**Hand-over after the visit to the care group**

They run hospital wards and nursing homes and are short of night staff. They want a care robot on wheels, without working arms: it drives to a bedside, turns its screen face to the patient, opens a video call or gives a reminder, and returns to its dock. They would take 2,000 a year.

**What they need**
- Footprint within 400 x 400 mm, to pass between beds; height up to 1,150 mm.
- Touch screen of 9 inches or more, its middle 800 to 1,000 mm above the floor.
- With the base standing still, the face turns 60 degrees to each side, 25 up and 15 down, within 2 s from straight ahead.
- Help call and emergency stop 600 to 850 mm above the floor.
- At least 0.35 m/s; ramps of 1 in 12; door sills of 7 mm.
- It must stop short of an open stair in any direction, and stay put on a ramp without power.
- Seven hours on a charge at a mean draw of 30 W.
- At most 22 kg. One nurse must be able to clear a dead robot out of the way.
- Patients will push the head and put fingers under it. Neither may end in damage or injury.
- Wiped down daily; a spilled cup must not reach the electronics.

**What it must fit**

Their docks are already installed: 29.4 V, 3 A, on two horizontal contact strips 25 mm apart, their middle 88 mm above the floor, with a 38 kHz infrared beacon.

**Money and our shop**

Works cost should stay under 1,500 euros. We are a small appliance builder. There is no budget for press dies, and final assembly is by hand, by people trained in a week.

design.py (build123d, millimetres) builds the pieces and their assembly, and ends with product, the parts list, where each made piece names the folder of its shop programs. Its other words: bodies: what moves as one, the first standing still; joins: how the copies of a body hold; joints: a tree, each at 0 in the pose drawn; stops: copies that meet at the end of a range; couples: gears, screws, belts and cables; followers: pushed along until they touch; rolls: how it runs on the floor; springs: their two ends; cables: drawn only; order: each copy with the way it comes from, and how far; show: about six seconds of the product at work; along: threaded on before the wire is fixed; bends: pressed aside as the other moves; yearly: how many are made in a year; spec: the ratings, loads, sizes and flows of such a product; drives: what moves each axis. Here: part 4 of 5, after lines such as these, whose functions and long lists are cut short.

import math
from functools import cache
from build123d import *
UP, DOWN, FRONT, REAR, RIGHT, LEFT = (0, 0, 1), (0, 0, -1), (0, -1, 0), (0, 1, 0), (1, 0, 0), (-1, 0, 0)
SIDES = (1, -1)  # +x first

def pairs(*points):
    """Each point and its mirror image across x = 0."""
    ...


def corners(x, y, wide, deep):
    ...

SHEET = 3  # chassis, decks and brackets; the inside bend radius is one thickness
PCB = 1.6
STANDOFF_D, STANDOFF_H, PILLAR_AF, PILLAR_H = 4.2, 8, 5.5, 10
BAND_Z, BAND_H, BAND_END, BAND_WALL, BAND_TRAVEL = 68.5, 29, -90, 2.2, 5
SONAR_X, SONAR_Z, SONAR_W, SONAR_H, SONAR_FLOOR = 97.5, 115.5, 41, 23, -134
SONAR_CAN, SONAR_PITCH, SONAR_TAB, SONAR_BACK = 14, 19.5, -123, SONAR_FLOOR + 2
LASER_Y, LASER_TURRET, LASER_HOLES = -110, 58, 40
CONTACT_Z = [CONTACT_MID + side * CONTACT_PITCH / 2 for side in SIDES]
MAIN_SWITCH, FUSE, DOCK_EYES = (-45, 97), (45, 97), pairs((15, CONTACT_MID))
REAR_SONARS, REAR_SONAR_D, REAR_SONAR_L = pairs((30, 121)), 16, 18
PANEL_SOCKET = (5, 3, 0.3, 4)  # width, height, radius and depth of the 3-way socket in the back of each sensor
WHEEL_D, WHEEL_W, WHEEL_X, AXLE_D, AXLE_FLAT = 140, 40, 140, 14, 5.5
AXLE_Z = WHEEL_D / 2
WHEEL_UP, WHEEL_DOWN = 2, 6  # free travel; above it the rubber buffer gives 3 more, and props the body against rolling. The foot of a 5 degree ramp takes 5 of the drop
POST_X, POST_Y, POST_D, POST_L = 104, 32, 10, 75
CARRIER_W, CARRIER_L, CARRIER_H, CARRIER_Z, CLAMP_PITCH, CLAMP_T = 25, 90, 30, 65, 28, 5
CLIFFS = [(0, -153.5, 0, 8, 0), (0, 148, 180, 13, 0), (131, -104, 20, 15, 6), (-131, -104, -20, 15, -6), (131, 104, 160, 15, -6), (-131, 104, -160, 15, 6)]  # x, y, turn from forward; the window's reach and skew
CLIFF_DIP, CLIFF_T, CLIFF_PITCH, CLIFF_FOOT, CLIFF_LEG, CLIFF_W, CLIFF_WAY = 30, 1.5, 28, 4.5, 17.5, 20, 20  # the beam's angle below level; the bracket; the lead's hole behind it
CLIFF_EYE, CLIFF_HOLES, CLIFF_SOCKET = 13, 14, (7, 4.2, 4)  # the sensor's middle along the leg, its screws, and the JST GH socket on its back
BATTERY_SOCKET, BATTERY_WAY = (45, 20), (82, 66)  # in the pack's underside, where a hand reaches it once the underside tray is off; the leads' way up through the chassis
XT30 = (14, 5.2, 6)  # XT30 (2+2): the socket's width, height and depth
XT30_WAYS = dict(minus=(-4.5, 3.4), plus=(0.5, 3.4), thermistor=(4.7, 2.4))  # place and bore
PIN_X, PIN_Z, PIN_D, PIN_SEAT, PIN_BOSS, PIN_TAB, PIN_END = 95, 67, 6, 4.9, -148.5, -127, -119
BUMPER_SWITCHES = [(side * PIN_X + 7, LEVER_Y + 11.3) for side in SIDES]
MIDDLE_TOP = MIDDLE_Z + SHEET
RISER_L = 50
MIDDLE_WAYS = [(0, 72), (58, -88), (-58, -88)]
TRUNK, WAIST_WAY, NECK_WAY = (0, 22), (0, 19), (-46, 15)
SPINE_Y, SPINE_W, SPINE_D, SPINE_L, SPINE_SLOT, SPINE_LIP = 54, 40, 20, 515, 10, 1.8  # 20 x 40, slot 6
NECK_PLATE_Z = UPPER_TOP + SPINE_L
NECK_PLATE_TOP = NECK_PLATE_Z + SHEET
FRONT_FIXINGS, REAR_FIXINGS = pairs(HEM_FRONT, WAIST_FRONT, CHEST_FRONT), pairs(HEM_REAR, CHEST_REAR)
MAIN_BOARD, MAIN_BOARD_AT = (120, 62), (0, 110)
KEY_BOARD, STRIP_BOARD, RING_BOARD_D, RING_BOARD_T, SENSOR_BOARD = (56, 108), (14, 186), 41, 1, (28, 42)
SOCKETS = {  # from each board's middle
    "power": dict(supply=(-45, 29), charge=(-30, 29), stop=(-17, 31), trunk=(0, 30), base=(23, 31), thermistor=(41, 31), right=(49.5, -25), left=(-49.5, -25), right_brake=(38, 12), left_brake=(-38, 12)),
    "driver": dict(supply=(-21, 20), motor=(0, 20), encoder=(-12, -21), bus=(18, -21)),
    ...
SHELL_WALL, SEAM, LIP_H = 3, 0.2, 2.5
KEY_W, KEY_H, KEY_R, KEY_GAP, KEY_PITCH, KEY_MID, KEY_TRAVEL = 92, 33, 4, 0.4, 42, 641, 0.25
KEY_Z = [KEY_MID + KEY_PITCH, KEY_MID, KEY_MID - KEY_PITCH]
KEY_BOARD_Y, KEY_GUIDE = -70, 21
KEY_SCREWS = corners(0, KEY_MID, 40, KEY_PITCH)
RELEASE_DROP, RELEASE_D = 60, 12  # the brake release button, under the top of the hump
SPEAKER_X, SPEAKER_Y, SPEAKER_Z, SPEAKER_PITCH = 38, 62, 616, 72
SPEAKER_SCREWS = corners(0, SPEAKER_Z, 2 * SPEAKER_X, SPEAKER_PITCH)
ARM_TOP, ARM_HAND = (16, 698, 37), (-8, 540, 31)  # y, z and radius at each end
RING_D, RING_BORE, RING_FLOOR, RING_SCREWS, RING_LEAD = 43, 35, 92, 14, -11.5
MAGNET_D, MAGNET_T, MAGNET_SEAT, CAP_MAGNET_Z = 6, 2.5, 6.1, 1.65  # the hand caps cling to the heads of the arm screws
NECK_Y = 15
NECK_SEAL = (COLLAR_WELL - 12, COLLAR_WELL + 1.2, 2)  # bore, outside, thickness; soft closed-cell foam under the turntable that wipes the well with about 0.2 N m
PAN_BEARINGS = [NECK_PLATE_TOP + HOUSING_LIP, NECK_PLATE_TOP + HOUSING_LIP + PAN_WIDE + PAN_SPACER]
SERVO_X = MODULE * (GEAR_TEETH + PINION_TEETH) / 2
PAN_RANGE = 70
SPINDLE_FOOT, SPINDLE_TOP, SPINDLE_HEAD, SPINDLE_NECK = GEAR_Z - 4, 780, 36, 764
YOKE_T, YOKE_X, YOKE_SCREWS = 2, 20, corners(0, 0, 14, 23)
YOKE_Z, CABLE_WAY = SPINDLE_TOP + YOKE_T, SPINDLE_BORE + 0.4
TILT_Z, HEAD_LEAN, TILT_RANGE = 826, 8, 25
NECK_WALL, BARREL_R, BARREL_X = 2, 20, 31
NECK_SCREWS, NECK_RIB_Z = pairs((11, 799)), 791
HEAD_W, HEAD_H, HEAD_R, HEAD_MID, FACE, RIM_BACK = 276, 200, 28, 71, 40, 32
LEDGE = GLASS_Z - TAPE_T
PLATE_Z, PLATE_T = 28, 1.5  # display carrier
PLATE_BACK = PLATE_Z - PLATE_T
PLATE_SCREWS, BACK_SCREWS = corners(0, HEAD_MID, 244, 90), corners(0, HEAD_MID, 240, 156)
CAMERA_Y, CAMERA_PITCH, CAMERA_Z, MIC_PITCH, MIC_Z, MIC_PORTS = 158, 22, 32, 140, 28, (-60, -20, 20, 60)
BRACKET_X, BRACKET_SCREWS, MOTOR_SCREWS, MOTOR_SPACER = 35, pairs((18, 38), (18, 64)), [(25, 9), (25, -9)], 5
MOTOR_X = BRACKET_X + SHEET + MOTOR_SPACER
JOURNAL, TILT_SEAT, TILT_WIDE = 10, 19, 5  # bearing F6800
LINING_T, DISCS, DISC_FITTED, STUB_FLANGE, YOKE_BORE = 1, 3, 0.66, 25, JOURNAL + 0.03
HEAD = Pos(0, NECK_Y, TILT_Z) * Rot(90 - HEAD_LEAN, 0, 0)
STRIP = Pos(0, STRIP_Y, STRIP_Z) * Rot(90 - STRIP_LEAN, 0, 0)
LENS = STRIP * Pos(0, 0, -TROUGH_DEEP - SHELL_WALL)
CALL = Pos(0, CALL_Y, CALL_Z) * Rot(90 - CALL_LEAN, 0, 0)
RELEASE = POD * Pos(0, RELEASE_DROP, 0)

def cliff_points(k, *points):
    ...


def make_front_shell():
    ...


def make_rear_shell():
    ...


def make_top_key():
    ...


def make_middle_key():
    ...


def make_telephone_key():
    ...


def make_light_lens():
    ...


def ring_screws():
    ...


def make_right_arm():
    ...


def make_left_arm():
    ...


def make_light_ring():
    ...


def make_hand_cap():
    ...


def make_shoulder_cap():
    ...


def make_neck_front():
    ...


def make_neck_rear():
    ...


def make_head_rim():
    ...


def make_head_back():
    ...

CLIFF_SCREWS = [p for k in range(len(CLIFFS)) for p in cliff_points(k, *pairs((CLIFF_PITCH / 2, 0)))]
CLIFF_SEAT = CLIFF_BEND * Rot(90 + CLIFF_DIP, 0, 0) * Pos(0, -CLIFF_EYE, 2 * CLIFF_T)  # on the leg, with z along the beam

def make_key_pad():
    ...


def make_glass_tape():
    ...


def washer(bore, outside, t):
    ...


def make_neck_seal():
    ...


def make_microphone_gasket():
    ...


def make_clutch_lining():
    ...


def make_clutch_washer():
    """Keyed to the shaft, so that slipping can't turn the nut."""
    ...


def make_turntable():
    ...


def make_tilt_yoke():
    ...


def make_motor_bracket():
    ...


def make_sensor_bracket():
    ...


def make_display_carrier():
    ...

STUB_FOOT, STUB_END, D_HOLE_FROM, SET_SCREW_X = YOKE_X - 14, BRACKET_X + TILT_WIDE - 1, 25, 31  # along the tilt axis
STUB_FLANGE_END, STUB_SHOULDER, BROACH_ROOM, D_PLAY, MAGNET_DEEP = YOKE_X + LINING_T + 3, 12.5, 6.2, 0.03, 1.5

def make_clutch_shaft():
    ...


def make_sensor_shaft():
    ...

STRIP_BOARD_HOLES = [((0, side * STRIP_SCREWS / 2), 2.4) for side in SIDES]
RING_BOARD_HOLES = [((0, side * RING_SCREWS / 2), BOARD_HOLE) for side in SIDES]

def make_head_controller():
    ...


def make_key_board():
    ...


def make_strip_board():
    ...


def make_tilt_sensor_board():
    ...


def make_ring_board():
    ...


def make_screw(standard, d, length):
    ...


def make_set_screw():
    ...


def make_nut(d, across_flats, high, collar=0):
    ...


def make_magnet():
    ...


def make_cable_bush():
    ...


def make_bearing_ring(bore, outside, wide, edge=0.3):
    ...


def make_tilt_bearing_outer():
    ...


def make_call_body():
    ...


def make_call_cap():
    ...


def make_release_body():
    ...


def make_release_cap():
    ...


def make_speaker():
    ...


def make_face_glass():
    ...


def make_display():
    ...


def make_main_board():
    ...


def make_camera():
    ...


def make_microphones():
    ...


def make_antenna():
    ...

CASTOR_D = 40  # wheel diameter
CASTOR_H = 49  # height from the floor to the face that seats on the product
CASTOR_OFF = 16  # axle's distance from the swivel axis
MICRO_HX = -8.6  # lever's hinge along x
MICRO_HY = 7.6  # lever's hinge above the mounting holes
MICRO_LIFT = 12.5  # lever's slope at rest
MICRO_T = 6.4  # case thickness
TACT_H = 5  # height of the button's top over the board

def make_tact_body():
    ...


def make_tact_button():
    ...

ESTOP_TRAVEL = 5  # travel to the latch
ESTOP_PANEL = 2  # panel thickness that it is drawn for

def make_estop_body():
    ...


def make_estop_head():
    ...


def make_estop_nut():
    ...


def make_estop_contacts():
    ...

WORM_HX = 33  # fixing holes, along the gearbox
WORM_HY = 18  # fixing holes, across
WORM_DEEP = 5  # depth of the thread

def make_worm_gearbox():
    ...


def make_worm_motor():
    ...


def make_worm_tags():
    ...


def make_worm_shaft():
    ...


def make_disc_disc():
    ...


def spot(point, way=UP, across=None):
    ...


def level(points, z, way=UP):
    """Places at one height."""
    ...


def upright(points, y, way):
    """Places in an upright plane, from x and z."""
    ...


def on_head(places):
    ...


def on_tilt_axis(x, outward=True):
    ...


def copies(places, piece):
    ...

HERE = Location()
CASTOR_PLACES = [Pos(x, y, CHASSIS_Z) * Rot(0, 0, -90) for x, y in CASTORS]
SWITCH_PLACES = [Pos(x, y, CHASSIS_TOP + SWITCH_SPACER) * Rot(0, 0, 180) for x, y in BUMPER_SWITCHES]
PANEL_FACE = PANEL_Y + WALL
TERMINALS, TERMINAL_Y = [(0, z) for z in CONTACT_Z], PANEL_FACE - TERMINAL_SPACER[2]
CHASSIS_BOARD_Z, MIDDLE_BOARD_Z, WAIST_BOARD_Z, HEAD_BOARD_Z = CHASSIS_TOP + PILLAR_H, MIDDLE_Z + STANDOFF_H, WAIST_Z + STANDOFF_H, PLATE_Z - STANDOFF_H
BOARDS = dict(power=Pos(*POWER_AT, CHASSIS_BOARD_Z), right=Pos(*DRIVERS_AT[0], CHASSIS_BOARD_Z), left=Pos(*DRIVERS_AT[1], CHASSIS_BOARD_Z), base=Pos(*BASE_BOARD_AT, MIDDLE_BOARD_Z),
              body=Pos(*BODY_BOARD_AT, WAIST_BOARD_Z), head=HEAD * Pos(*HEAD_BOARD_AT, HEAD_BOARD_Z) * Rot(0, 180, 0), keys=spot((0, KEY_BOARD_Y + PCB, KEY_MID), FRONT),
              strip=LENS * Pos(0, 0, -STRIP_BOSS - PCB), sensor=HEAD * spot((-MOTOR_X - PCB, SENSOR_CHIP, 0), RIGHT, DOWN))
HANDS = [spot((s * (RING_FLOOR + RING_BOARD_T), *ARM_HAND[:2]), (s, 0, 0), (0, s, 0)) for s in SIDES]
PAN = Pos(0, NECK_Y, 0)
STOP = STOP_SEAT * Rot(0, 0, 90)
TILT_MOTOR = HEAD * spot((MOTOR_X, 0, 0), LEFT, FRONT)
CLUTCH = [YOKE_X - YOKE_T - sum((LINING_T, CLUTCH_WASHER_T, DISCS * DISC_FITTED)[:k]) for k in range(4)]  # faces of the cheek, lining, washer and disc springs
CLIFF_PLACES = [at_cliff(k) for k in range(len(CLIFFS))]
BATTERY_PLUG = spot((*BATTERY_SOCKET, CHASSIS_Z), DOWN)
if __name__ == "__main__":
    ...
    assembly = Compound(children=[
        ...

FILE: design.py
        HERE * make_front_shell(),  # Front shell-1
        *copies([spot((x, y + SHEET, z), REAR) for x, y, z in FRONT_FIXINGS], make_screw("TAPPING", 3.5, 13)),  # Front shell screw
        HERE * make_top_key(),  # Top key-1
        HERE * make_middle_key(),  # Middle key-1
        HERE * make_telephone_key(),  # Telephone key-1
        BOARDS["keys"] * make_key_board(),  # Key board-1
        *copies(upright([(0, z) for z in KEY_Z], KEY_BOARD_Y, FRONT), make_tact_body()),  # Key switch
        *copies(upright([(0, z) for z in KEY_Z], KEY_BOARD_Y, FRONT), make_tact_button()),  # Key switch button
        *copies(upright([(0, z) for z in KEY_Z], KEY_BOARD_Y - TACT_H, FRONT), make_key_pad()),  # Key pad
        *copies(upright(KEY_SCREWS, KEY_BOARD_Y + PCB, REAR), make_screw("TAPPING", 2.9, 9.5)),  # Key board screw
        LENS * make_light_lens(),  # Light lens-1
        BOARDS["strip"] * make_strip_board(),  # Strip board-1
        *copies([BOARDS["strip"] * spot((*p, 0), DOWN) for p, _ in STRIP_BOARD_HOLES], make_screw("TAPPING", 2.2, 6.5)),  # Strip screw
        CALL * make_call_body(),  # Call button-1
        CALL * make_call_cap(),  # Call button cap-1
        CALL * spot((0, 0, -SHELL_WALL), DOWN) * make_nut(22, 25, 3),  # Call button nut-1
        HERE * make_rear_shell(),  # Rear shell-1
        *copies([spot((x, y + SHELL_WALL, z), REAR) for x, y, z in REAR_FIXINGS], make_screw("ISO7380", 4, 8)),  # Rear shell screw
        STOP * make_estop_body(),  # Stop button-1
        STOP * make_estop_head(),  # Stop button head-1
        STOP * Pos(0, 0, ESTOP_PANEL - SHELL_WALL) * make_estop_nut(),  # Stop button nut-1
        STOP * make_estop_contacts(),  # Stop button contacts-1
        RELEASE * make_release_body(),  # Release button-1
        RELEASE * make_release_cap(),  # Release button cap-1
        RELEASE * spot((0, 0, -SHELL_WALL), DOWN) * make_nut(RELEASE_D, 14, 2.5),  # Release button nut-1
        *copies(upright(pairs((SPEAKER_X, SPEAKER_Z)), SPEAKER_Y, REAR), make_speaker()),  # Speaker
        *copies(upright(SPEAKER_SCREWS, SPEAKER_Y - 2.5, FRONT), make_screw("TAPPING", 2.9, 9.5)),  # Speaker screw
        HERE * make_right_arm(),  # Right arm-1
        HERE * make_left_arm(),  # Left arm-1
        *copies([spot((s * RING_FLOOR, *ARM_HAND[:2]), (s, 0, 0)) for s in SIDES], make_ring_board()),  # Ring board
        *copies([spot((s * (RING_FLOOR + RING_BOARD_T), *p), (s, 0, 0)) for p in ring_screws() for s in SIDES], make_screw("ISO7380", 3, 20)),  # Arm screw
        *copies(HANDS, make_light_ring()),  # Light ring
        *copies(HANDS, make_hand_cap()),  # Hand cap
        *copies([hand * Pos(*p, CAP_MAGNET_Z) for p, _ in RING_BOARD_HOLES for hand in HANDS], make_magnet()),  # Cap magnet
        HERE * make_shoulder_cap(),  # Shoulder cap-1
        PAN * Pos(0, 0, SPINDLE_TOP) * make_turntable(),  # Turntable-1
        PAN * Pos(0, 0, SPINDLE_TOP - NECK_SEAL[2]) * make_neck_seal(),  # Neck seal-1
        PAN * Pos(0, 0, YOKE_Z) * make_tilt_yoke(),  # Tilt yoke-1
        *copies([PAN * p for p in level(YOKE_SCREWS, YOKE_Z + YOKE_T)], make_screw("ISO4762", 3, 10)),  # Yoke screw
        PAN * Pos(0, 0, YOKE_Z + YOKE_T) * make_cable_bush(),  # Cable bush-1
        spot((0, NECK_Y, TILT_Z), RIGHT) * make_clutch_shaft(),  # Clutch shaft-1
        *copies([on_tilt_axis(YOKE_X), on_tilt_axis(CLUTCH[1])], make_clutch_lining()),  # Clutch lining
        on_tilt_axis(CLUTCH[2]) * make_clutch_washer(),  # Clutch washer-1
        *copies([on_tilt_axis(CLUTCH[2] - (k + k % 2) * DISC_FITTED, k % 2 == 1) for k in range(DISCS)], make_disc_disc()),  # Clutch disc spring
        spot((0, NECK_Y, TILT_Z), LEFT) * make_sensor_shaft(),  # Sensor shaft-1
        *copies([on_tilt_axis(CLUTCH[3], False), on_tilt_axis(-CLUTCH[0], False)], make_nut(JOURNAL, 16, 5)),  # Shaft nut
        on_tilt_axis(MAGNET_DEEP - STUB_END) * make_magnet(),  # Tilt magnet-1
        PAN * Rot(0, 0, 180) * make_neck_front(),  # Neck front-1
        PAN * make_neck_rear(),  # Neck rear-1
        *copies(upright(NECK_SCREWS, NECK_Y + NECK_WALL, REAR), make_screw("TAPPING", 2.9, 13)),  # Neck screw
        *copies([on_tilt_axis(s * BRACKET_X) for s in SIDES], make_tilt_bearing_outer()),  # Tilt bearing outer
        *copies([on_tilt_axis(s * (BRACKET_X - 1)) for s in SIDES], make_bearing_ring(JOURNAL, 12.9, TILT_WIDE, 0.2)),  # Tilt bearing inner
        HEAD * make_motor_bracket(),  # Motor bracket-1
        HEAD * make_sensor_bracket(),  # Sensor bracket-1
        *copies(on_head([spot((s * (BRACKET_X + SHEET), *p), (s, 0, 0)) for s in SIDES for p in MOTOR_SCREWS]), washer(3.2, 6, MOTOR_SPACER)),  # Head spacer
        TILT_MOTOR * make_worm_gearbox(),  # Tilt gearbox-1
        TILT_MOTOR * make_worm_motor(),  # Tilt motor-1
        TILT_MOTOR * make_worm_tags(),  # Tilt motor tags-1
        on_tilt_axis(MOTOR_X, False) * make_worm_shaft(),  # Tilt motor shaft-1
        spot((SET_SCREW_X, NECK_Y + 5.5, TILT_Z), REAR) * make_set_screw(),  # Set screw-1
        *copies(on_head([spot((BRACKET_X, *p), LEFT) for p in MOTOR_SCREWS]), make_screw("ISO7380", 3, 12)),  # Motor screw
        BOARDS["sensor"] * make_tilt_sensor_board(),  # Tilt sensor board-1
        *copies(on_head([spot((-MOTOR_X - PCB, *p), LEFT) for p in MOTOR_SCREWS]), make_screw("ISO7045", 3, 10)),  # Sensor screw
        HEAD * make_display_carrier(),  # Display carrier-1
        *copies(on_head(level(BRACKET_SCREWS, PLATE_BACK - SHEET, DOWN)), make_screw("ISO7380", 4, 8)),  # Bracket screw
        BOARDS["head"] * make_head_controller(),  # Head controller-1
        HEAD * Pos(*MAIN_BOARD_AT, HEAD_BOARD_Z) * Rot(0, 180, 0) * make_main_board(),  # Main computer-1
        HEAD * make_head_rim(),  # Head rim-1
        HEAD * Pos(0, HEAD_MID, LEDGE) * make_glass_tape(),  # Glass tape-1
        HEAD * make_face_glass(),  # Face glass-1
        HEAD * make_display(),  # Display-1
        HEAD * Pos(0, CAMERA_Y, CAMERA_Z - 1) * make_camera(),  # Camera-1
        HEAD * Pos(0, CAMERA_Y, MIC_Z) * make_microphones(),  # Microphone array-1
        *copies(on_head(level([(x, CAMERA_Y) for x in MIC_PORTS], MIC_Z)), make_microphone_gasket()),  # Microphone gasket
        *copies(on_head(level(pairs((CAMERA_PITCH / 2, CAMERA_Y)), CAMERA_Z - 2, DOWN) + level(pairs((MIC_PITCH / 2, CAMERA_Y)), MIC_Z - 1, DOWN)), make_screw("TAPPING", 2.2, 6.5)),  # Camera screw
        *copies(on_head(level(pairs((126, HEAD_MID)), LEDGE - 2.2)), make_antenna()),  # Antenna
        *copies(on_head(level(PLATE_SCREWS, PLATE_BACK, DOWN) + level(BACK_SCREWS, PLATE_Z - 2, DOWN)), make_screw("TAPPING", 2.9, 9.5)),  # Head screw
        HEAD * make_head_back(),  # Head back-1
    ])


# ---------------------------------------------------------------- The product
def each(name, first, last=None, step=1):
    """Names of copies: 1 to first, or first to last."""
    return [f"{name}-{k}" for k in (range(first, last + 1, step) if last else range(1, first + 1))]


def one(*names, k=1):
    return [f"{name}-{k}" for name in names]


def xyz(v):
    return [round(c, 3) for c in v]


def in_head(*point):
    return xyz((HEAD * Pos(*point)).position)


def made(name, material, finish, **more):
    return {name: {"folder": name.lower().replace(" ", "_"), "material": material, "finish": finish, **more}}


def unit(bought, *parts):
    """The pieces of a bought unit: name, material, finish, grams and any threads."""
    return {name: {"bought": bought, "material": material, "finish": finish, "grams": grams, **({"threads": list(threads)} if threads else {})}
            for name, material, finish, grams, *threads in parts}


def thread(d, start, end, male=False, pitch=None):
    return {"male": male, "d": d, "pitch": pitch or {2: 0.4, 3: 0.5, 4: 0.7, 5: 0.8, 8: 1.25}[d], "from": list(start), "to": list(end)}


def put(names, way=UP, travel=40):
    return {"put": [names] if isinstance(names, str) else names, "from": xyz(way), "travel": travel}


def group(name, steps, way, travel):
    return [{"group": name, "steps": steps}, put("@" + name, way, travel)]


def first(name):
    return {"put": [name]}


def hinge(name, on, at, axis, span=None, **more):
    return {"name": name, "type": "hinge", "on": on, "moves": name, "at": xyz(at), "axis": xyz(axis), **({"range": span} if span else {}), **more}


def slide(name, at, axis, span, **more):
    return {"name": name, "type": "slide", "on": "frame", "moves": name, "at": xyz(at), "axis": xyz(axis), "range": span, **more}


def socket(board, name=None, shift=0, high=PCB + 1):
    """Where a plug sits on a board."""
    places = SOCKETS["driver" if board in ("right", "left") else board]
    x, y = places[name] if name else places
    return xyz((BOARDS[board] * Pos(x + shift, y, high)).position)


def above(point, high):
    return [point[0], point[1], point[2] + high]


def lead(d, finish, *way):
    """A cable through points; the name of a body among them holds for the points after it."""
    body, stops = "frame", []
    for item in way:
        if isinstance(item, str):
            body = item
        else:
            stops.append((body, Vector(item)))
    legs = [(b - a).normalized() for (_, a), (_, b) in zip(stops, stops[1:])]
    turns = [legs[0], *[(a + b).normalized() for a, b in zip(legs, legs[1:])], legs[-1]]
    return {"d": d, "finish": finish, "through": [[body, xyz(p), xyz(t)] for (body, p), t in zip(stops, turns)]}


WHITE, BLACK, GLOSS, GREY, BLUE = "#e6e3e4 plastic", "black plastic", "#0c0c0e plastic", "#a9a5ab plastic", "#3f95e0 plastic"
ALLOY, BAR, STEEL, TURNING = "aluminium 5052-H32", "aluminium 6061-T6", "mild steel S235", "stainless steel 303"
RED_WIRE, BLACK_WIRE, GREY_WIRE = "red plastic", "black rubber", "grey plastic"
HANDED = (("right", 1, 1), ("left", -1, 2))  # name, side, number of the copy
CASTOR_WHEELS, WORM_PARTS = ("Castor left wheel", "Castor right wheel"), ("Tilt gearbox", "Tilt motor", "Tilt motor tags")
KEYS = ("Top key", "Middle key", "Telephone key")
AHEAD, BEHIND = HEAD.z_axis.direction, -HEAD.z_axis.direction
CALL_OUT, STRIP_IN = CALL.z_axis.direction, -STRIP.z_axis.direction
STOP_OUT, RELEASE_OUT = STOP.z_axis.direction, RELEASE.z_axis.direction

STANDARD = {  # screws in the wheel units, the pan and the tilt, the set screw and the shaft nuts go in with medium threadlocker
    "ISO7380 M5x12": ["Post screw"], "ISO7380 M5x16": ["Spine screw"], "ISO7380 M5x8": ["Slot screw", "Gusset screw"], "ISO4762 M5x16": ["Clamp screw"], "ISO4762 M6x8": ["Pan stop screw"],
    "ISO7380 M4x8": ["Cover screw", "Rear shell screw", "Bracket screw"], "ISO7380 M3x5": ["Strap screw", "Battery screw", "Cliff screw"], "ISO7045 M3x8": ["Terminal screw"],
    "ISO7380 M3x6": ["Servo screw", "Panel screw", "Tray screw", "Pillar screw"], "ISO7380 M3x8": ["Laser screw", "Housing screw", "Pinion screw"], "ISO7380 M3x12": ["Motor screw"], "ISO7380 M3x20": ["Arm screw"],
    "ISO4762 M3x10": ["Yoke screw"], "ISO4026 M3x3": ["Set screw"], "ISO7045 M3x6": ["Board screw", "Contact screw"], "ISO7045 M3x10": ["Sensor screw"], "ISO7045 M2x20": ["Switch screw"],
    "ISO7045 M2x4": ["Cliff sensor screw"],
    "TAPPING 3.5x13": ["Front shell screw"], "TAPPING 2.9x13": ["Neck screw"], "TAPPING 2.9x9.5": ["Sonar screw", "Key board screw", "Speaker screw", "Head screw"],
    "TAPPING 2.2x6.5": ["Strip screw", "Camera screw"], "ISO7040 M8": ["Castor nut"], "ISO4035 M10x0.75": ["Shaft nut"], "DIN6799 5": ["Bumper clip"],
    "CLINCH M3": ["Clinch nut M3"], "CLINCH M4": ["Clinch nut M4"], "CLINCH M5": ["Clinch nut M5"], "STANDOFF M3x8": ["Board standoff"],
    "BEARING 6805": ["Pan bearing outer", "Pan bearing inner"], "MAGNET 6x2.5": ["Cap magnet"]}

PIECES = {
    **made("Front shell", "ABS", WHITE), **made("Rear shell", "ABS", WHITE), **made("Right arm", "ABS", WHITE), **made("Left arm", "ABS", WHITE), **made("Hand cap", "ABS", WHITE),
    **made("Top key", "ABS", WHITE), **made("Middle key", "ABS", WHITE), **made("Telephone key", "ABS", WHITE), **made("Light lens", "PC", BLUE), **made("Light ring", "PC", BLUE),
    **made("Base cover", "ABS V0", WHITE), **made("Bumper band", "ABS", "#d9d4d3 plastic"), **made("Underside tray", "ABS V0", "#c9c4c3 plastic"), **made("Rear panel", "PC-ABS V0", BLACK),
    **made("Right sonar holder", "ABS V0", WHITE), **made("Left sonar holder", "ABS V0", WHITE), **made("Shoulder cap", "PC", GLOSS), **made("Neck front", "ABS", GREY), **made("Neck rear", "ABS", GREY),
    **made("Head rim", "PC-ABS", GLOSS), **made("Head back", "PC-ABS", GLOSS), **made("Pan gear", "acetal (POM)", "white plastic"), **made("Pan pinion", "PA6-GF30", BLACK),
    **made("Chassis plate", STEEL, "zinc steel"), **made("Axle clamp", STEEL, "zinc steel"), **made("Battery tray", "galvanised steel DX51D", "zinc steel"),
    **made("Battery strap", "galvanised steel DX51D", "zinc steel"), **made("Cliff bracket", "galvanised steel DX51D", "zinc steel"),
    **made("Middle deck", STEEL, "zinc steel"), **made("Upper deck", STEEL, "black paint"),
    **made("Spine gusset", ALLOY, "aluminium"), **made("Waist bracket", ALLOY, "aluminium"), **made("Neck plate", ALLOY, "aluminium"), **made("Turntable", ALLOY, "black anodised aluminium"),
    **made("Tilt yoke", "structural steel S355", "nickel"), **made("Motor bracket", ALLOY, "aluminium"), **made("Sensor bracket", ALLOY, "aluminium"),
    **made("Display carrier", ALLOY, "aluminium"), **made("Charge contact", "brass C260", "nickel"), **made("Clutch lining", "phenolic laminate", "brown plastic"),
    **made("Clutch washer", "stainless steel 304", "stainless steel"), **made("Key pad", "foam", "black foam"),
    **made("Drop stop", "rubber NR", "black rubber"), **made("Battery pad", "foam", "black foam"), **made("Glass tape", "foam", "black foam"),
    **made("Bumper pad", "foam", "black foam"), **made("Microphone gasket", "foam", "black foam"), **made("Neck seal", "foam", "black foam"),
    **made("Spine", "aluminium 6063-T6", "aluminium"), **made("Wheel carrier", BAR, "aluminium"), **made("Guide post", "hardened shaft steel", "steel"), **made("Bumper pin", TURNING, "stainless steel"),
    **made("Pan housing", BAR, "aluminium"), **made("Bearing spacer", BAR, "aluminium"), **made("Pan spindle", BAR, "aluminium"),
    **made("Clutch shaft", TURNING, "stainless steel", threads=[thread(JOURNAL, (0, 0, STUB_FOOT), (0, 0, CLUTCH[1]), True, 0.75), thread(3, (STUB_SHOULDER / 2, 0, SET_SCREW_X), (2.5, 0, SET_SCREW_X))]),
    **made("Sensor shaft", TURNING, "stainless steel", threads=[thread(JOURNAL, (0, 0, STUB_FOOT), (0, 0, CLUTCH[0]), True, 0.75)]),
    **made("Wheel spring", "stainless steel 304", "stainless steel"), **made("Bumper spring", "stainless steel 304", "stainless steel"),
    **{name: entry for board in ("Power board", "Wheel driver", "Base controller", "Body controller", "Head controller", "Key board", "Strip board", "Ring board", "Tilt sensor board")
       for name, entry in made(board, "FR4", "green plastic").items()},
    **{name: {"bought": size} for size, names in STANDARD.items() for name in names},
    **unit("hub motor 140 x 40, brushless 24 V 80 W, 1.5 N m, 4 N m peak, sealed bearings, Hall sensors, 1024-pulse encoder and spring-applied brake 1.2 N m",
           ("Hub motor stator", "steel", "steel", 1350), ("Hub motor rotor", "aluminium", "black paint", 850), ("Tyre", "rubber", "black rubber", 240)),
    **unit("twin-wheel castor 40, M8 x 15, 25 kg", ("Castor stem", "zinc steel", "zinc steel", 14.7, thread(8, (0, 0, 0), (0, 0, 15), True)),
           ("Castor hood", "pa6", BLACK, 17.2), ("Castor left wheel", "pa6", BLACK, 8.7), ("Castor right wheel", "pa6", BLACK, 8.7)),
    **unit("hexagon standoff M3 x 10, female-female, 5.5 across flats, brass",
           ("Board pillar", "brass", "brass", 1.76, thread(3, (0, 0, 0), (0, 0, PILLAR_H / 2)), thread(3, (0, 0, PILLAR_H), (0, 0, PILLAR_H / 2)))),
    **unit("hexagon standoff M5 x 75, female-female, 10 across flats, steel", ("Deck stay", "steel", "zinc steel", 47, thread(5, (0, 0, 0), (0, 0, 12)), thread(5, (0, 0, POST_L), (0, 0, POST_L - 12)))),
    **unit("hexagon standoff M5 x 50, male-female, 10 across flats, steel",
           ("Deck riser", "steel", "zinc steel", 34, thread(5, (0, 0, 0), (0, 0, -12), True), thread(5, (0, 0, RISER_L), (0, 0, RISER_L - 12)))),
    **unit("linear ball bushing LM10UU, 10 x 19 x 29, sealed", ("Guide bush", "steel", "steel", 30)),
    **unit("rubber buffer 15 x 30, one stud M4 x 8", ("Bump stop", "rubber", "black rubber", 8, thread(4, (0, 0, 0), (0, 0, -8), True))),
    **unit("lithium-ion battery pack 7S4P, 25.2 V 10 Ah, with protection board, 10k thermistor and a flush XT30 (2+2) socket", ("Battery", "pvc", "blue plastic", 1450)),
    **unit("cable plug XT30 (2+2), 15 A", ("Battery plug", "pa6", "yellow plastic", 1.5)),
    **unit("infrared time-of-flight cliff sensor 5 V 0.1 W, 100 Hz, 25 deg field of view, open-drain output that is low over a floor, 3-way socket", ("Cliff sensor", "FR4", BLACK, 1)),
    **unit("round spacer M2 x 10, bore 2.2, outside 4, nylon", ("Switch spacer", "pa6", "white plastic", 0.1)),
    **unit("aluminium round spacer M3 x 5, plain, outside 6", ("Head spacer", "aluminium", "aluminium", 0.27)),
    **unit("round spacer M3 x 4, bore 3.2, outside 6, nickel-plated brass", ("Terminal spacer", "brass", "nickel", 0.7)),
    **unit("hardened dowel pin 4 m6 x 30, steel, ISO 8734", ("Pan stop pin", "hardened steel", "steel", 2.9), ("Waist pin", "hardened steel", "steel", 2.9)),
    **unit("disc magnet 6 x 2.5, neodymium, magnetised across its diameter", ("Tilt magnet", "neodymium", "nickel", 0.5)),
    **unit("subminiature microswitch with lever, 20 x 10, 5 A, solder", ("Bumper switch", "pbt", BLACK, 1.3), ("Bumper switch lever", "stainless steel 301", "stainless steel", 0.15),
           ("Bumper switch terminals", "brass", "silver-plated", 0.28)),
    **unit("push-in rubber grommet with a 3 mm groove, hole 26, bore 20", ("Cable grommet", "rubber", "black rubber", 2)),
    **unit("push-in rubber grommet with a 3 mm groove, hole 12, bore 7.7", ("Peg grommet", "rubber", "black rubber", 0.7), ("Cliff grommet", "rubber", "black rubber", 0.7)),
    **unit("push-in cable bush, hole 18, bore 16, nylon", ("Cable bush", "pa6", BLACK, 0.6)),
    **unit("2D laser scanner 5 V 2 W, 12 m, 360 degrees", ("Laser scanner", "pc", GLOSS, 150, *[thread(3, (x, y, 0), (x, y, 6)) for x, y in corners(0, 0, LASER_HOLES, LASER_HOLES)])),
    **unit("ultrasonic range sensor 40 kHz, two capsules, 5 V 0.1 W", ("Sonar", "abs", BLACK, 10)),
    **unit("ultrasonic range sensor 40 kHz in an M16 panel holder with a 3-way socket, 5 V 0.1 W", ("Rear sonar", "pbt", BLACK, 6, thread(REAR_SONAR_D, (0, 0, 0), (0, 0, -12), True, 1)),
           ("Rear sonar nut", "pbt", BLACK, 0.5, thread(REAR_SONAR_D, (0, 0, 0), (0, 0, 3), False, 1))),
    **unit("ring terminal M3, 1.5 mm2", ("Ring terminal", "copper", "tin", 0.6)),
    **unit("round rocker switch, hole 20, on-off, 10 A 250 V", ("Main switch", "pa6", BLACK, 4.1), ("Main switch rocker", "pc", BLACK, 1.6)),
    **unit("panel push button 12 mm, momentary, flat head, 2 A", ("Release button", "pa6", BLACK, 3, thread(RELEASE_D, (0, 0, 0), (0, 0, -12), True, 0.75)),
           ("Release button cap", "pc", GREY, 0.3), ("Release button nut", "brass", "nickel", 1.2, thread(RELEASE_D, (0, 0, 0), (0, 0, 2.5), False, 0.75))),
    **unit("panel fuse holder, hole 12, with fuse 5 x 20, 10 A", ("Fuse holder", "pbt", BLACK, 6, thread(12, (0, 0, 0), (0, 0, -12), True, 1)),
           ("Fuse holder nut", "pbt", BLACK, 0.5, thread(12, (0, 0, 0), (0, 0, 3), False, 1))),
    **unit("infrared receiver 38 kHz in an 8 mm panel holder with a 3-way socket, 5 V", ("Dock receiver", "pc", GLOSS, 1, thread(8, (0, 0, 0), (0, 0, -9), True, 0.75)),
           ("Dock receiver nut", "brass", "nickel", 0.6, thread(8, (0, 0, 0), (0, 0, 2), False, 0.75))),
    **unit("T-slot nut for 20 profile, slot 6, M5, with spring ball, steel", ("Slot nut", "mild steel", "zinc steel", 2.5, thread(5, (0, 0, 0.9), (0, 0, -3.6)))),
    "Housing circlip": {"bought": "bore circlip DIN 472 37 x 1.5, groove 39 x 1.6", "material": "spring steel", "finish": "blackened steel", "grams": 3.7, "flexible": True},
    "Spindle circlip": {"bought": "shaft circlip DIN 471 24 x 1.2, groove 22.9 x 1.3", "material": "spring steel", "finish": "blackened steel", "grams": 1.8, "flexible": True},
    **unit("bus servo 12 V 6 W, gears 200 to 1, 12-bit magnetic encoder, 360 deg, 2 N m stall", ("Pan servo", "pa6", BLACK, 59),
           ("Pan servo output", "brass", "brass", 1.2, thread(3, (0, 0, -14), (0, 0, -6.5)))),
    **unit("tactile switch 6 x 6 x 5, through-hole, 3.5 N", ("Key switch", "pa6", BLACK, 0.25), ("Key switch button", "pom", "grey plastic", 0.034)),
    **unit("panel push button 22 mm, momentary, raised, 5 A, lit 12 V", ("Call button", "pc", "#b5482a plastic", 12, thread(22, (0, 0, 0), (0, 0, -15), True, 1)),
           ("Call button cap", "pc", "#ee8a55 plastic", 2), ("Call button nut", "brass", "nickel", 4, thread(22, (0, 0, 0), (0, 0, 3), False, 1))),
    **unit("emergency stop button 22 mm, 30 mm head, twist release, 2 NC", ("Stop button", "pa6", BLACK, 14, thread(22, (0, 0, -13), (0, 0, -0.5), True, 1.5)),
           ("Stop button head", "pa6", "red plastic", 9), ("Stop button nut", "pa6", "grey plastic", 4, thread(22, (0, 0, -8), (0, 0, -2), False, 1.5)), ("Stop button contacts", "pa6", "grey plastic", 28)),
    **unit("loudspeaker in a box 60 x 28 x 20, 8 ohm 2 W", ("Speaker", "abs", BLACK, 30)),

    "Clutch disc spring": {"bought": "disc spring DIN 2093 C, 20 x 10.2 x 0.5, 254 N", "material": "spring steel 51CrV4", "finish": "blackened steel", "grams": 0.91, "flexible": True},
    **unit("flanged ball bearing F6800-2RS, 10 x 19 x 5", ("Tilt bearing outer", "steel", "steel", 4), ("Tilt bearing inner", "steel", "steel", 2)),
    **unit("worm gear motor 12 V 6 rpm, 1.5 N m, 46 x 32, shaft 6 mm", ("Tilt gearbox", "zinc alloy", "zinc alloy", 95, *[thread(3, (x, y, 0), (x, y, -WORM_DEEP)) for x, y in corners(-8.5, 0, WORM_HX, WORM_HY)]),
           ("Tilt motor", "nickel steel", "nickel", 52), ("Tilt motor tags", "brass", "brass", 0.22), ("Tilt motor shaft", "steel", "steel", 8.6)),
    **unit("Android single-board computer 12 V 8 W with Wi-Fi, Bluetooth and heat sink", ("Main computer", "FR4", "green paint", 75)),
    **unit("touch display 10.1 inch, 1280 x 800, 3 W, bonded to its strengthened cover glass", ("Face glass", "glass", GLOSS, 145), ("Display", "steel", "steel", 210)),
    **unit("camera module 2 megapixels, 5 V 0.5 W", ("Camera", "FR4", BLACK, 2)),
    **unit("microphone array board, 4 microphones, 5 V 0.2 W", ("Microphone array", "FR4", "green paint", 4)),
    **unit("film antenna 2.4 and 5 GHz, self-adhesive", ("Antenna", "pet", BLACK, 0.5)),
}

BODIES = {"frame": ["Chassis plate-1"]}
for name, _, k in HANDED:
    BODIES[f"{name} springing"] = one("Wheel carrier", "Bump stop", "Hub motor stator", "Axle clamp", k=k) + each("Guide bush", k, 4, 2) + each("Clamp screw", k, 4, 2)
    BODIES[f"{name} wheel"] = one("Hub motor rotor", "Tyre", k=k)
    BODIES[f"{name} bumper switch"] = one("Bumper switch lever", k=k)
for k in range(1, 5):
    BODIES |= {f"swivel {k}": one("Castor hood", k=k)} | {f"{name.lower()} {k}": one(name, k=k) for name in CASTOR_WHEELS}
BODIES |= {name.lower(): [f"{name}-1", f"Key pad-{k}", f"Key switch button-{k}"] for k, name in enumerate(KEYS, 1)}  # a key goes 0.5 further than its button, into the pad
BODIES |= {
    "bumper": one("Bumper band") + each("Bumper pin", 2) + each("Bumper pad", 2) + each("Bumper clip", 2),
    "main switch": one("Main switch rocker"), "release button": one("Release button cap"), "call button": one("Call button cap"), "stop button": one("Stop button head"),
    "pan pinion": one("Pan pinion", "Pan servo output", "Pinion screw"),
    "pan": one("Pan spindle", "Pan stop screw", "Pan gear", "Spindle circlip", "Turntable", "Neck seal", "Tilt yoke", "Cable bush", "Clutch shaft", "Clutch washer", "Sensor shaft", "Tilt magnet", "Neck front",
               "Neck rear", "Tilt motor shaft", "Set screw") + each("Yoke screw", 4) + each("Clutch disc spring", DISCS)
           + [c for name in ("Pan bearing inner", "Clutch lining", "Shaft nut", "Neck screw", "Tilt bearing inner") for c in each(name, 2)],
    "tilt": one("Display carrier", "Motor bracket", "Sensor bracket", *WORM_PARTS, "Tilt sensor board", "Head controller", "Main computer", "Head rim", "Glass tape", "Face glass", "Display", "Camera",
                "Microphone array", "Head back") + each("Board standoff", 9, 16) + each("Board screw", 21, 28) + each("Clinch nut M4", 9, 12) + each("Head screw", 8)
            + [c for name, n in (("Tilt bearing outer", 2), ("Head spacer", 4), ("Motor screw", 2), ("Sensor screw", 2), ("Bracket screw", 4), ("Camera screw", 4), ("Microphone gasket", 4), ("Antenna", 2)) for c in each(name, n)]}

JOINTS = [
    *[slide(f"{name} springing", (s * POST_X, 0, CARRIER_Z + CARRIER_H / 2), UP, [-WHEEL_DOWN, WHEEL_UP], lifted=True) for name, s, _ in HANDED],
    *[hinge(f"{name} wheel", f"{name} springing", (s * WHEEL_X, 0, AXLE_Z), RIGHT) for name, s, _ in HANDED],
    *[hinge(f"swivel {k}", "frame", place.position, UP) for k, place in enumerate(CASTOR_PLACES, 1)],
    *[hinge(f"{name.lower()} {k}", f"swivel {k}", (place * Pos(CASTOR_OFF, 0, CASTOR_D / 2 - CASTOR_H)).position, RIGHT)
      for k, place in enumerate(CASTOR_PLACES, 1) for name in CASTOR_WHEELS],
    hinge("pan", "frame", (0, NECK_Y, PAN_BEARINGS[1]), UP, [-PAN_RANGE, PAN_RANGE]),
    hinge("pan pinion", "frame", (SERVO_X, NECK_Y, NECK_PLATE_TOP - 7), UP),
    hinge("tilt", "pan", (0, NECK_Y, TILT_Z), RIGHT, [-TILT_RANGE, TILT_RANGE]),
    slide("bumper", (0, PIN_TAB, PIN_Z), REAR, [0, BAND_TRAVEL]),
    *[hinge(f"{name} bumper switch", "frame", (SWITCH_PLACES[k - 1] * Pos(MICRO_HX, MICRO_HY, MICRO_T / 2)).position, DOWN, [0, MICRO_LIFT]) for name, _, k in HANDED],
    *[slide(name.lower(), (0, KEY_BOARD_Y - TACT_H, z), REAR, [0, KEY_TRAVEL]) for name, z in zip(KEYS, KEY_Z)],
    slide("call button", CALL.position, -CALL_OUT, [0, 1.5]),
    slide("stop button", STOP.position, -STOP_OUT, [0, ESTOP_TRAVEL]),
    slide("release button", RELEASE.position, -RELEASE_OUT, [0, 1.5]),
    hinge("main switch", "frame", (MAIN_SWITCH[0], PANEL_FACE, MAIN_SWITCH[1]), LEFT, [0, 20], holds_by=one("Main switch rocker", "Main switch"))]

JOINS = [
    # The bearings are light push fits, held by shoulders, flanges and circlips; the cable bush and the battery's plug are ribbed as sold;
    # clinch nuts and standoffs lock by the sheet that flows into a groove under their head. All are drawn plain and named press
    *[[c, sheet, "press"] for sheet, held in {
        "Middle deck-1": each("Board standoff", 4) + each("Clinch nut M4", 4),
        "Upper deck-1": each("Clinch nut M4", 5, 6) + each("Clinch nut M5", 4), "Waist bracket-1": each("Board standoff", 5, 8) + each("Clinch nut M3", 4),
        "Neck plate-1": each("Clinch nut M4", 7, 8), "Display carrier-1": each("Board standoff", 9, 16) + each("Clinch nut M4", 9, 12),
        "Spine-1": one("Waist pin"), "Battery-1": one("Battery plug"), "Bumper band-1": each("Bumper pin", 2),
        "Pan housing-1": each("Pan bearing outer", 2) + each("Pan stop pin", 2), "Pan spindle-1": each("Pan bearing inner", 2) + one("Cable bush", "Pan gear"),
        "Motor bracket-1": ["Tilt bearing outer-1"], "Sensor bracket-1": ["Tilt bearing outer-2"],
        "Clutch shaft-1": ["Tilt bearing inner-1"], "Sensor shaft-1": ["Tilt bearing inner-2"]}.items() for c in held],
    one("Battery pad", "Battery") + ["glue"], one("Main switch", "Rear panel") + ["snap"], *[[c, "Key board-1", "solder"] for c in each("Key switch", 3)],
    one("Light lens", "Front shell") + ["glue"], one("Tilt magnet", "Sensor shaft") + ["glue"], one("Face glass", "Glass tape") + ["glue"],
    one("Glass tape", "Head rim") + ["glue"], one("Neck seal", "Turntable") + ["glue"], *[[c, "Microphone array-1", "glue"] for c in each("Microphone gasket", 4)],
    *[[c, f"Wheel carrier-{k}", "glue"] for k in (1, 2) for c in each("Guide bush", k, 4, 2)], *[one("Bumper pad", "Bumper pin", k=k) + ["glue"] for k in (1, 2)],
    *[one("Hand cap", "Light ring", k=k) + ["glue"] for k in (1, 2)], *[[c, "Head rim-1", "glue"] for c in each("Antenna", 2)],
    *[[c, "Chassis plate-1", "glue"] for c in each("Drop stop", 4)], *[one("Key pad", "Key switch button", k=k) + ["glue"] for k in (1, 2, 3)],
    *[[c, f"Hand cap-{k}", "glue"] for k in (1, 2) for c in each("Cap magnet", k, 4, 2)], *[one("Cap magnet", "Arm screw", k=k) + ["magnet"] for k in range(1, 5)]]


def wheel_steps(name, k):
    return group(f"{name} wheel unit", [
        first(f"Wheel carrier-{k}"), put(each("Guide bush", k, 4, 2), DOWN), put(one("Bump stop", k=k)),
        put(one("Hub motor stator", "Hub motor rotor", "Tyre", k=k), DOWN, 110), put(one("Axle clamp", k=k), DOWN, 70), put(each("Clamp screw", k, 4, 2), DOWN, 70)], UP, 140)


def cliff_steps(k):
    beam = (CLIFF_PLACES[k - 1] * CLIFF_SEAT).z_axis.direction
    return group(f"cliff unit {k}", [first(f"Cliff bracket-{k}"), put(f"Cliff sensor-{k}", beam), put(each("Cliff sensor screw", 2 * k - 1, 2 * k), beam)], DOWN, 60)


def arm_steps(name, out, k):
    """The ring's lead is already plugged into the body controller; its free plug is drawn out through the arm and meets the ring board outside."""
    hand = [first(f"Light ring-{k}"), put(f"Hand cap-{k}", out), put(each("Cap magnet", k, 4, 2), -Vector(out))]
    return [put(f"{name.title()} arm-1", out, 50), put(f"Ring board-{k}", out), put(each("Arm screw", k, 4, 2), out), *group(f"{name} hand", hand, out, 40)]


def inward(names, s, reach):
    """Onto a shaft end between the yoke's cheeks."""
    return {"put": names, "path": [[-s * reach, 0, 0], [0, 0, 40]]}


def into_pod(name, drop):
    """In from the front under the stop button, then up onto it."""
    return {"put": [name], "path": [xyz(-drop * STOP_OUT), [0, -140, 0]]}


# Each board's leads are plugged in while it lies open. The rear panel and the rear shell are wired outside, on their leads' service loops, and then pushed home.
ORDER = [
    first("Chassis plate-1"), put(each("Cliff grommet", len(CLIFFS)) + each("Board pillar", 12) + ["Cable grommet-7"]), put(each("Pillar screw", 12), DOWN),
    *[put(one("Castor stem", "Castor hood", *CASTOR_WHEELS, k=k), DOWN) for k in range(1, 5)], put(each("Castor nut", 4)),
    *[step for k in range(1, len(CLIFFS) + 1) for step in cliff_steps(k)], put(each("Cliff screw", len(CLIFF_SCREWS)), DOWN),
    put(each("Switch spacer", 4)), *[put(one("Bumper switch", "Bumper switch lever", "Bumper switch terminals", k=k)) for k in (1, 2)], put(each("Switch screw", 4)),
    put(each("Battery strap", 2), UP, 80), put(each("Strap screw", 4), UP, 80),
    put(one("Power board") + each("Wheel driver", 2), UP, 80), put(each("Board screw", 12), UP, 80),
    put(each("Guide post", 4) + each("Deck stay", 4), UP, 80), put(each("Post screw", 8), DOWN, 60), put(each("Drop stop", 4), UP, 90),
    *wheel_steps("right", 1), *wheel_steps("left", 2), put(each("Wheel spring", 4), UP, 60),
    *group("sensor deck", [
        first("Middle deck-1"), put(each("Board standoff", 4) + each("Clinch nut M4", 4), DOWN), put(each("Cable grommet", 3)),
        put(one("Laser scanner", "Base controller")), put(each("Laser screw", 4), DOWN), put(each("Board screw", 13, 16)),
        put(each("Sonar", 2), FRONT), put(one("Right sonar holder", "Left sonar holder"), FRONT), put(each("Sonar screw", 4), REAR, 20)], UP, 80),
    put(each("Post screw", 9, 12) + each("Deck riser", 4), UP, 60), put("Base cover-1", UP, 160), put(each("Cover screw", 4), UP, 60),
    *group("bumper unit", [first("Bumper band-1"), put(each("Bumper pin", 2), REAR), put(each("Bumper spring", 2), REAR), put(each("Bumper pad", 2), REAR)], FRONT, 100),
    put(each("Bumper clip", 2), DOWN, 70),
    *group("battery unit", [first("Battery tray-1"), put("Battery-1"), put("Battery pad-1")], DOWN, 130), put(each("Battery screw", 4), DOWN, 60),
    put("Battery plug-1", DOWN),
    *group("rear panel unit", [
        first("Rear panel-1"), put(each("Charge contact", 2) + each("Dock receiver", 2) + each("Rear sonar", 2) + one("Fuse holder"), REAR),
        put(one("Main switch", "Main switch rocker"), REAR),
        put(each("Dock receiver nut", 2) + each("Rear sonar nut", 2) + one("Fuse holder nut"), FRONT), put(each("Contact screw", 4) + each("Terminal spacer", 2), FRONT),
        put(each("Ring terminal", 2), FRONT), put(each("Terminal screw", 2), FRONT)], REAR, 60),
    put(each("Panel screw", 4), REAR), put("Underside tray-1", DOWN, 60), put(each("Tray screw", 6), DOWN, 60),
    *group("spine unit", [
        first("Upper deck-1"), put(each("Clinch nut M5", 4), DOWN), put(each("Clinch nut M4", 5, 6), FRONT, 15), put("Cable grommet-4"), put("Spine-1"), put(each("Spine screw", 2), DOWN),
        put(each("Slot nut", 8), UP, SPINE_L), put(each("Spine gusset", 2), UP, SPINE_L + 10), put(each("Gusset screw", 4)),
        put(each("Slot screw", 1, 4, 2), RIGHT), put(each("Slot screw", 2, 4, 2), LEFT), put("Waist pin-1", FRONT)], UP, 40),
    put(each("Post screw", 13, 16)),
    *group("waist unit", [
        first("Waist bracket-1"), put(each("Board standoff", 5, 8), DOWN), put(each("Clinch nut M3", 1, 4, 2), LEFT, 15), put(each("Clinch nut M3", 2, 4, 2), RIGHT, 15),
        put("Cable grommet-5"), put("Body controller-1"), put(each("Board screw", 17, 20))], FRONT, 60),
    put(each("Slot screw", 5, 6), FRONT, 30),
    *group("pan unit", [
        first("Pan housing-1"), put(each("Pan stop pin", 2)), put(one("Pan bearing outer", "Pan bearing inner"), UP, 70), put("Bearing spacer-1", UP, 60), put(one("Pan bearing outer", "Pan bearing inner", k=2)),
        put("Housing circlip-1"), put("Pan spindle-1", UP, 110), put("Pan stop screw-1", REAR),
        *group("neck plate unit", [first("Neck plate-1"), put(each("Clinch nut M4", 7, 8), FRONT, 15), put("Cable grommet-6"), put("Peg grommet-1", RIGHT), put("Peg grommet-2", LEFT),
                                   put(one("Pan servo", "Pan servo output")), put(each("Servo screw", 4))], DOWN, 70),
        put(each("Housing screw", 3), DOWN), put("Pan gear-1", DOWN), put("Spindle circlip-1", DOWN), put("Pan pinion-1", DOWN), put("Pinion screw-1", DOWN)], UP, 50),
    put(each("Spine screw", 3, 4), UP, 90),
    *group("front unit", [
        first("Front shell-1"), put(one(*KEYS), REAR, 110),
        *group("key board unit", [first("Key board-1"), *[put(one("Key switch", "Key switch button", k=k), FRONT) for k in (1, 2, 3)], put(each("Key pad", 3), FRONT)], REAR, 90),
        put(each("Key board screw", 4), REAR, 90),
        *group("strip unit", [first("Light lens-1"), put("Strip board-1", STRIP_IN), put(each("Strip screw", 2), STRIP_IN)], STRIP_IN, 140),
        put(one("Call button", "Call button cap"), CALL_OUT), put("Call button nut-1", -CALL_OUT, 90)], FRONT, 200),
    put(each("Front shell screw", 6), REAR, 25),
    *group("rear unit", [
        first("Rear shell-1"), put(one("Stop button", "Stop button head"), STOP_OUT), into_pod("Stop button nut-1", 12), into_pod("Stop button contacts-1", 8),
        put(one("Release button", "Release button cap"), RELEASE_OUT), put("Release button nut-1", -RELEASE_OUT, 130),
        put(each("Speaker", 2), FRONT, 90), put(each("Speaker screw", 4), FRONT, 90)], REAR, 200),
    put(each("Rear shell screw", 4) + each("Slot screw", 7, 8), REAR, 60),
    *[step for name, s, k in HANDED for step in arm_steps(name, (s, 0, 0), k)],
    put("Shoulder cap-1"), put(each("Housing screw", 4, 6)), *group("turntable unit", [first("Turntable-1"), put("Neck seal-1", DOWN)], UP, 40),
    put("Tilt yoke-1"), put("Cable bush-1", UP, 70), put(each("Yoke screw", 4), UP, 70),
    put("Clutch lining-1", RIGHT), put("Clutch shaft-1", RIGHT), inward(["Clutch lining-2"], 1, 14), inward(["Clutch washer-1"], 1, 14), *[inward([c], 1, 12) for c in each("Clutch disc spring", DISCS)],
    inward(["Shaft nut-1"], 1, 10), put("Sensor shaft-1", LEFT), inward(["Shaft nut-2"], -1, 15.5), put("Tilt magnet-1", LEFT),
    *group("motor side", [first("Motor bracket-1"), put(one("Tilt bearing outer", "Tilt bearing inner"), LEFT)], RIGHT, 50),
    put(each("Head spacer", 2), RIGHT), put(one(*WORM_PARTS, "Tilt motor shaft"), RIGHT), put(each("Motor screw", 2), LEFT, 20),  # the clutch shaft centres the gearbox before it is screwed fast
    *group("sensor side", [first("Sensor bracket-1"), put(one("Tilt bearing outer", "Tilt bearing inner", k=2), RIGHT), put(each("Head spacer", 3, 4), LEFT),
                           put("Tilt sensor board-1", LEFT), put(each("Sensor screw", 2), LEFT)], LEFT, 50),
    put("Set screw-1", REAR), put("Neck front-1", FRONT), put("Neck rear-1", REAR), put(each("Neck screw", 2), REAR),
    *group("face", [
        first("Head rim-1"), put("Glass tape-1", AHEAD), put(one("Face glass", "Display"), AHEAD), put(one("Camera") + each("Antenna", 2), BEHIND), put(each("Camera screw", 2), BEHIND),
        *group("microphone unit", [first("Microphone array-1"), put(each("Microphone gasket", 4), AHEAD)], BEHIND, 40), put(each("Camera screw", 3, 4), BEHIND),
        *group("carrier unit", [first("Display carrier-1"), put(each("Board standoff", 9, 16) + each("Clinch nut M4", 9, 12), AHEAD),
                                put(one("Head controller", "Main computer"), BEHIND), put(each("Board screw", 21, 28), BEHIND)], BEHIND, 40),
        put(each("Head screw", 4), BEHIND)], AHEAD, 70),
    put(each("Bracket screw", 4), BEHIND, 60), put("Head back-1", BEHIND, 70), put(each("Head screw", 5, 8), BEHIND)]


def from_base_board(name, s, pin, *way):
    """From a front socket of the base controller, down through the deck on side s."""
    start, (x, y) = socket("base", name), MIDDLE_WAYS[1]
    x, y = x + 3 * pin, y + 2 * pin
    return [start, (start[0] + 2 * s, -70, 141), (s * (x - 7), y + 6, 141), (s * x, y, 129), (s * x, y, 116), *way]


def from_rear_socket(name, pin, *way):
    """From a rear socket of the base controller, down through the deck behind the trunk."""
    start, turn = socket("base", name), math.radians(20 * pin)
    x, y = 7.5 * math.sin(turn), MIDDLE_WAYS[0][1] + 7.5 * math.cos(turn)
    return [start, (start[0], 10, 139), (3 * pin + math.copysign(13, start[0]), 45, 139), (1.8 * x + math.copysign(4, start[0]), y - 7, 142), (x, y, 129), (1.2 * x, y + 2, 116), *way]


def to_cliff(k):
    """Down through the chassis, and forward into the socket on the sensor's back."""
    plug = [tuple((CLIFF_SEAT * Pos(0, 0, -deep)).position) for deep in (CLIFF_SOCKET[2] + 5, 1)]
    return cliff_points(k, (0, CLIFF_WAY, 12), (0, CLIFF_WAY, 4), (0, CLIFF_WAY - 1, -3), (0, CLIFF_WAY - 6, -8.5), *plug)


def from_battery(way, dx, dy):
    """Out of the plug, along the underside tray and up through the chassis."""
    x, (u, v) = XT30_WAYS[way][0], BATTERY_WAY
    plug = [(BATTERY_PLUG * Pos(x, 0, z)).position for z in (-XT30[2], 7, 11)]
    return [*plug, plug[2] + (4, 6, -5.5), (u + dx - 7, v + dy - 9, 33), (u + dx, v + dy, 42), (u + dx, v + dy, 58)]


def panel_loop(s, z, reach):
    """Slack in the bay beside the power board: it lets the rear panel come 100 out of its window."""
    return [(s * (reach - 30), 88, z), (s * (reach - 8), 94, z), (s * reach, 110, z), (s * (reach - 10), 126, z), (s * (reach - 34), 131, z)]


def shell_loop(s, grow):
    """Slack that hangs behind the waist bracket: it lets the rear shell come 200 off."""
    return [(s * (52 + grow), 35 - grow, 570), (s * (51 + grow), 40 - grow, 520), (s * 42, 44, 497 - 1.5 * grow), (s * (33 - grow), 48, 520), (s * (32 - grow), 45, 568), (s * (33 - grow), 29, 592)]


def to_power_board(name, shift=0, high=18):
    return [above(socket("power", name, shift), high), socket("power", name, shift)]


def to_body_board(name, high=22):
    return [above(socket("body", name), high), socket("body", name)]


def through_neck_plate(dx, dy):
    return [(NECK_WAY[0] + dx, NECK_WAY[1] + dy, z) for z in (NECK_PLATE_TOP + 8, NECK_PLATE_Z - 12)]


# Rails. Leads that share a plug are drawn as one cable, and the plugs on the boards are left out
#   25.2 V, 10 A: battery, fuse, main switch, power board. The switch cuts the pack off from everything, the dock included.
#   29.4 V, 3 A from the dock: through the charge contacts and a diode to the logic converters, and on to the pack through a transistor that is off unless the base controller holds it on.
#       The controller reads the pack's voltage and thermistor and the dock's voltage and current. It charges between 5 and 45 C, stops at 0.5 A or after 5 hours, and starts again
#       at 4.0 V a cell; meanwhile the dock feeds the robot and the pack rests. The dock can't raise a cell past 4.17 V.
#   25.2 V drives, 9 A: through the 16 A stop relay and a soft-start transistor to both wheel drivers (4 A each from the rail, 10 A peak in the windings),
#       to the 12 V drive converter and to the brakes' coils (0.13 A each, switched on the power board; a 22 V zener drops them in 20 ms).
#   12 V drives, 3 A: trunk to the pan servo (body controller, 1 A) and to the tilt motor's bridge (head controller, 1.3 A).
#   12 V logic, 3 A, live after a stop: body controller (keys, call and release buttons, lights, amplifiers for the speakers), head controller (tilt sensor),
#       main computer (display, camera, microphones, antennas).
#   5 V, 3 A: base controller (laser, sonars, cliff sensors, bumper switches, dock receivers), with a socket and a lead for each; a cliff sensor whose lead is open reads as a drop.
#       Each wheel driver makes its own 5 V for its Hall sensors and encoder.
#   The stop button has two channels, which pass through the body controller: one contact lies in the relay's coil circuit and the brakes' switch, by the trunk; the other, by a lead of its own,
#       in the transistor's gate circuit. Either cuts the drives' rail, which the base controller watches. The springs then brake the wheels, and the worm holds the head.
#   The release button is only an input: while it is held, the base controller lets the wheels coast and opens the brakes, up to the top speed. Stop button and main switch override it.
#       Without power the robot is tipped back 5 degrees, which lifts the braked wheels off the floor, and wheeled on its rear castors.
CABLES = [
    lead(3, RED_WIRE, *from_battery("plus", 0, 2), (88, 70, 80), (106, 86, 94), (114, 106, 97), (102, 122, 97), (82, 118, 97), (64, 108, 97), (49, 114, 97), (FUSE[0], PANEL_FACE - 32, FUSE[1])),
    lead(3, RED_WIRE, (FUSE[0] - 5.5, PANEL_FACE - 22, FUSE[1] + 1), (20, 136, 98), (-20, 132, 102), (-36, 132, 102), (MAIN_SWITCH[0], PANEL_FACE - 21, MAIN_SWITCH[1] + 4)),
    lead(3, RED_WIRE, (MAIN_SWITCH[0], PANEL_FACE - 22, MAIN_SWITCH[1] - 3.5), (-52, 131, 93), *panel_loop(-1, 93, 106)[::-1], (-56, 96, 94), *to_power_board("supply", -2)),
    lead(3, BLACK_WIRE, *from_battery("minus", -4, -1), (74, 64, 80), (52, 60, 100), (0, 58, 100), (-34, 80, 100), (-42, 99, 95), *to_power_board("supply", 2)),
    lead(2, GREY_WIRE, *from_battery("thermistor", 4, -2), (80, 72, 76), (60, 92, 88), *to_power_board("thermistor")),
    *[lead(2, finish, (15, TERMINAL_Y - 2.1, z), (24, 152, z), (34, 143, (z + level) / 2), (46, 135, level), *panel_loop(1, level, 98)[::-1], (30, 90, 88 + shift), (-14, 98, 88 + shift),
           *to_power_board("charge", -2 * shift, 16)) for finish, z, level, shift in zip((RED_WIRE, BLACK_WIRE), CONTACT_Z, (108, 76), (2, -2))],
    *[lead(4, BLACK_WIRE, socket("power", name), (s * 53, 52, 88), (s * 78, 36, 110), (s * 81, 0, 113), (s * 77, -38, 113), above(socket(name, "supply"), 38), socket(name, "supply"))
      for name, s, _ in HANDED],
    *[lead(2, RED_WIRE, f"{name} springing", (s * (POST_X - 14), 2.5, AXLE_Z), (s * 85, 3, AXLE_Z), "frame", (s * 81, 12, 75), (s * 80, 38, 88), (s * 66, 70, 98),
           *to_power_board(f"{name}_brake", high=24)) for name, s, _ in HANDED],
    *[lead(4, BLACK_WIRE, f"{name} springing", (s * (POST_X - 14), 0, AXLE_Z), (s * 85, 0, AXLE_Z + 0.5), "frame", (s * 76, -2, 86), (s * 79, -24, 101), (s * 68, -47, 97),
           above(socket(name, "motor"), 20), socket(name, "motor")) for name, s, _ in HANDED],
    *[lead(2.5, GREY_WIRE, f"{name} springing", (s * (POST_X - 14), -2, AXLE_Z), (s * 85, -2.5, AXLE_Z), "frame", (s * 81, -12, 74), (s * 80, -40, 82), above(socket(name, "encoder"), 26),
           socket(name, "encoder")) for name, s, _ in HANDED],
    *[lead(2.5, GREY_WIRE, *from_base_board(f"{name}_bus", s, -1, above(socket(name, "bus"), 22), socket(name, "bus"))) for name, s, _ in HANDED],
    *[lead(2, GREY_WIRE, *from_base_board(f"{name}_sonar", s, 0, (s * 60, -108, 110), (s * 66, -125, 114), (s * (SONAR_X - 20), SONAR_TAB - 4.5, SONAR_Z))) for name, s, _ in HANDED],
    *[lead(2, GREY_WIRE, *from_base_board(f"{name}_cliff", s, 1, (s * 90, -90, 100), (s * 120, -87, 80), *to_cliff(k + 1))) for name, s, k in HANDED],
    *[lead(2, GREY_WIRE, *from_base_board(f"{name}_bumper", s, 2, (s * 78, -86, 100), (x - 8, y + 8, 82), (x - 8, y + 8, 66.8))) for (name, s, _), (x, y) in zip(HANDED, BUMPER_SWITCHES)],
    lead(2, GREY_WIRE, *from_base_board("front_cliff", 1, -2, (30, -118, 98), (2, -132, 76), *to_cliff(0))),
    lead(2, GREY_WIRE, *from_rear_socket("rear_cliff", 0, (-4, 116, 98), (-2, 127, 76), *to_cliff(1))),
    *[lead(2, GREY_WIRE, *from_rear_socket(f"{name}_rear_cliff", 3 * s, (s * 30, 78, 108), (s * 90, 78, 104), (s * 120, 84, 80), *to_cliff(k + 3))) for name, s, k in HANDED],
    *[lead(2, GREY_WIRE, *from_rear_socket(f"{name}_rear_sonar", 2 * s, (s * 20, 86, 111), *panel_loop(s, 117, 102), (s * 42, 132, 120), (x + 2 * s, 138, z), (x, PANEL_FACE - REAR_SONAR_L + PANEL_SOCKET[3], z)))
      for (name, s, _), (x, z) in zip(HANDED, REAR_SONARS)],
    *[lead(2, GREY_WIRE, *from_rear_socket(f"{name}_dock", s, (s * 16, 85, 100), *panel_loop(s, 85, 94), (s * 30, 135, 85), (x + 2 * s, 142, z), (x, PANEL_FACE - 12 + PANEL_SOCKET[3], z)))
      for (name, s, _), (x, z) in zip(HANDED, DOCK_EYES)],
    lead(3, GREY_WIRE, socket("base", "laser"), (0, LASER_Y + 35, MIDDLE_TOP + 8)),
    lead(3, GREY_WIRE, socket("power", "base"), (20, 104, 86), (8, 73, 112), (7, 70, 130), (9, 54, 140), (1, 10, 138), socket("base", "supply")),
    lead(6, BLACK_WIRE, socket("power", "trunk"), (0, 102, 84), (0, 73, 110), (0, 68, 131), (0, 46, 155), (0, 24, 178), (*TRUNK, 200), (*WAIST_WAY, 540), (*WAIST_WAY, 580), (0, -3, 606),
         *to_body_board("trunk", 16)),
    lead(3, GREY_WIRE, socket("base", "trunk"), (-19, 8, 140), (-12, 22, 155), (-6, 22, 176), (-6, 22, 200), (5, 24, 535), (6, 22, 575), (12, 9, 596), *to_body_board("bus", 14)),
    lead(4, GREY_WIRE, socket("keys", high=-1), (-4, -56, 618), *to_body_board("keys")),
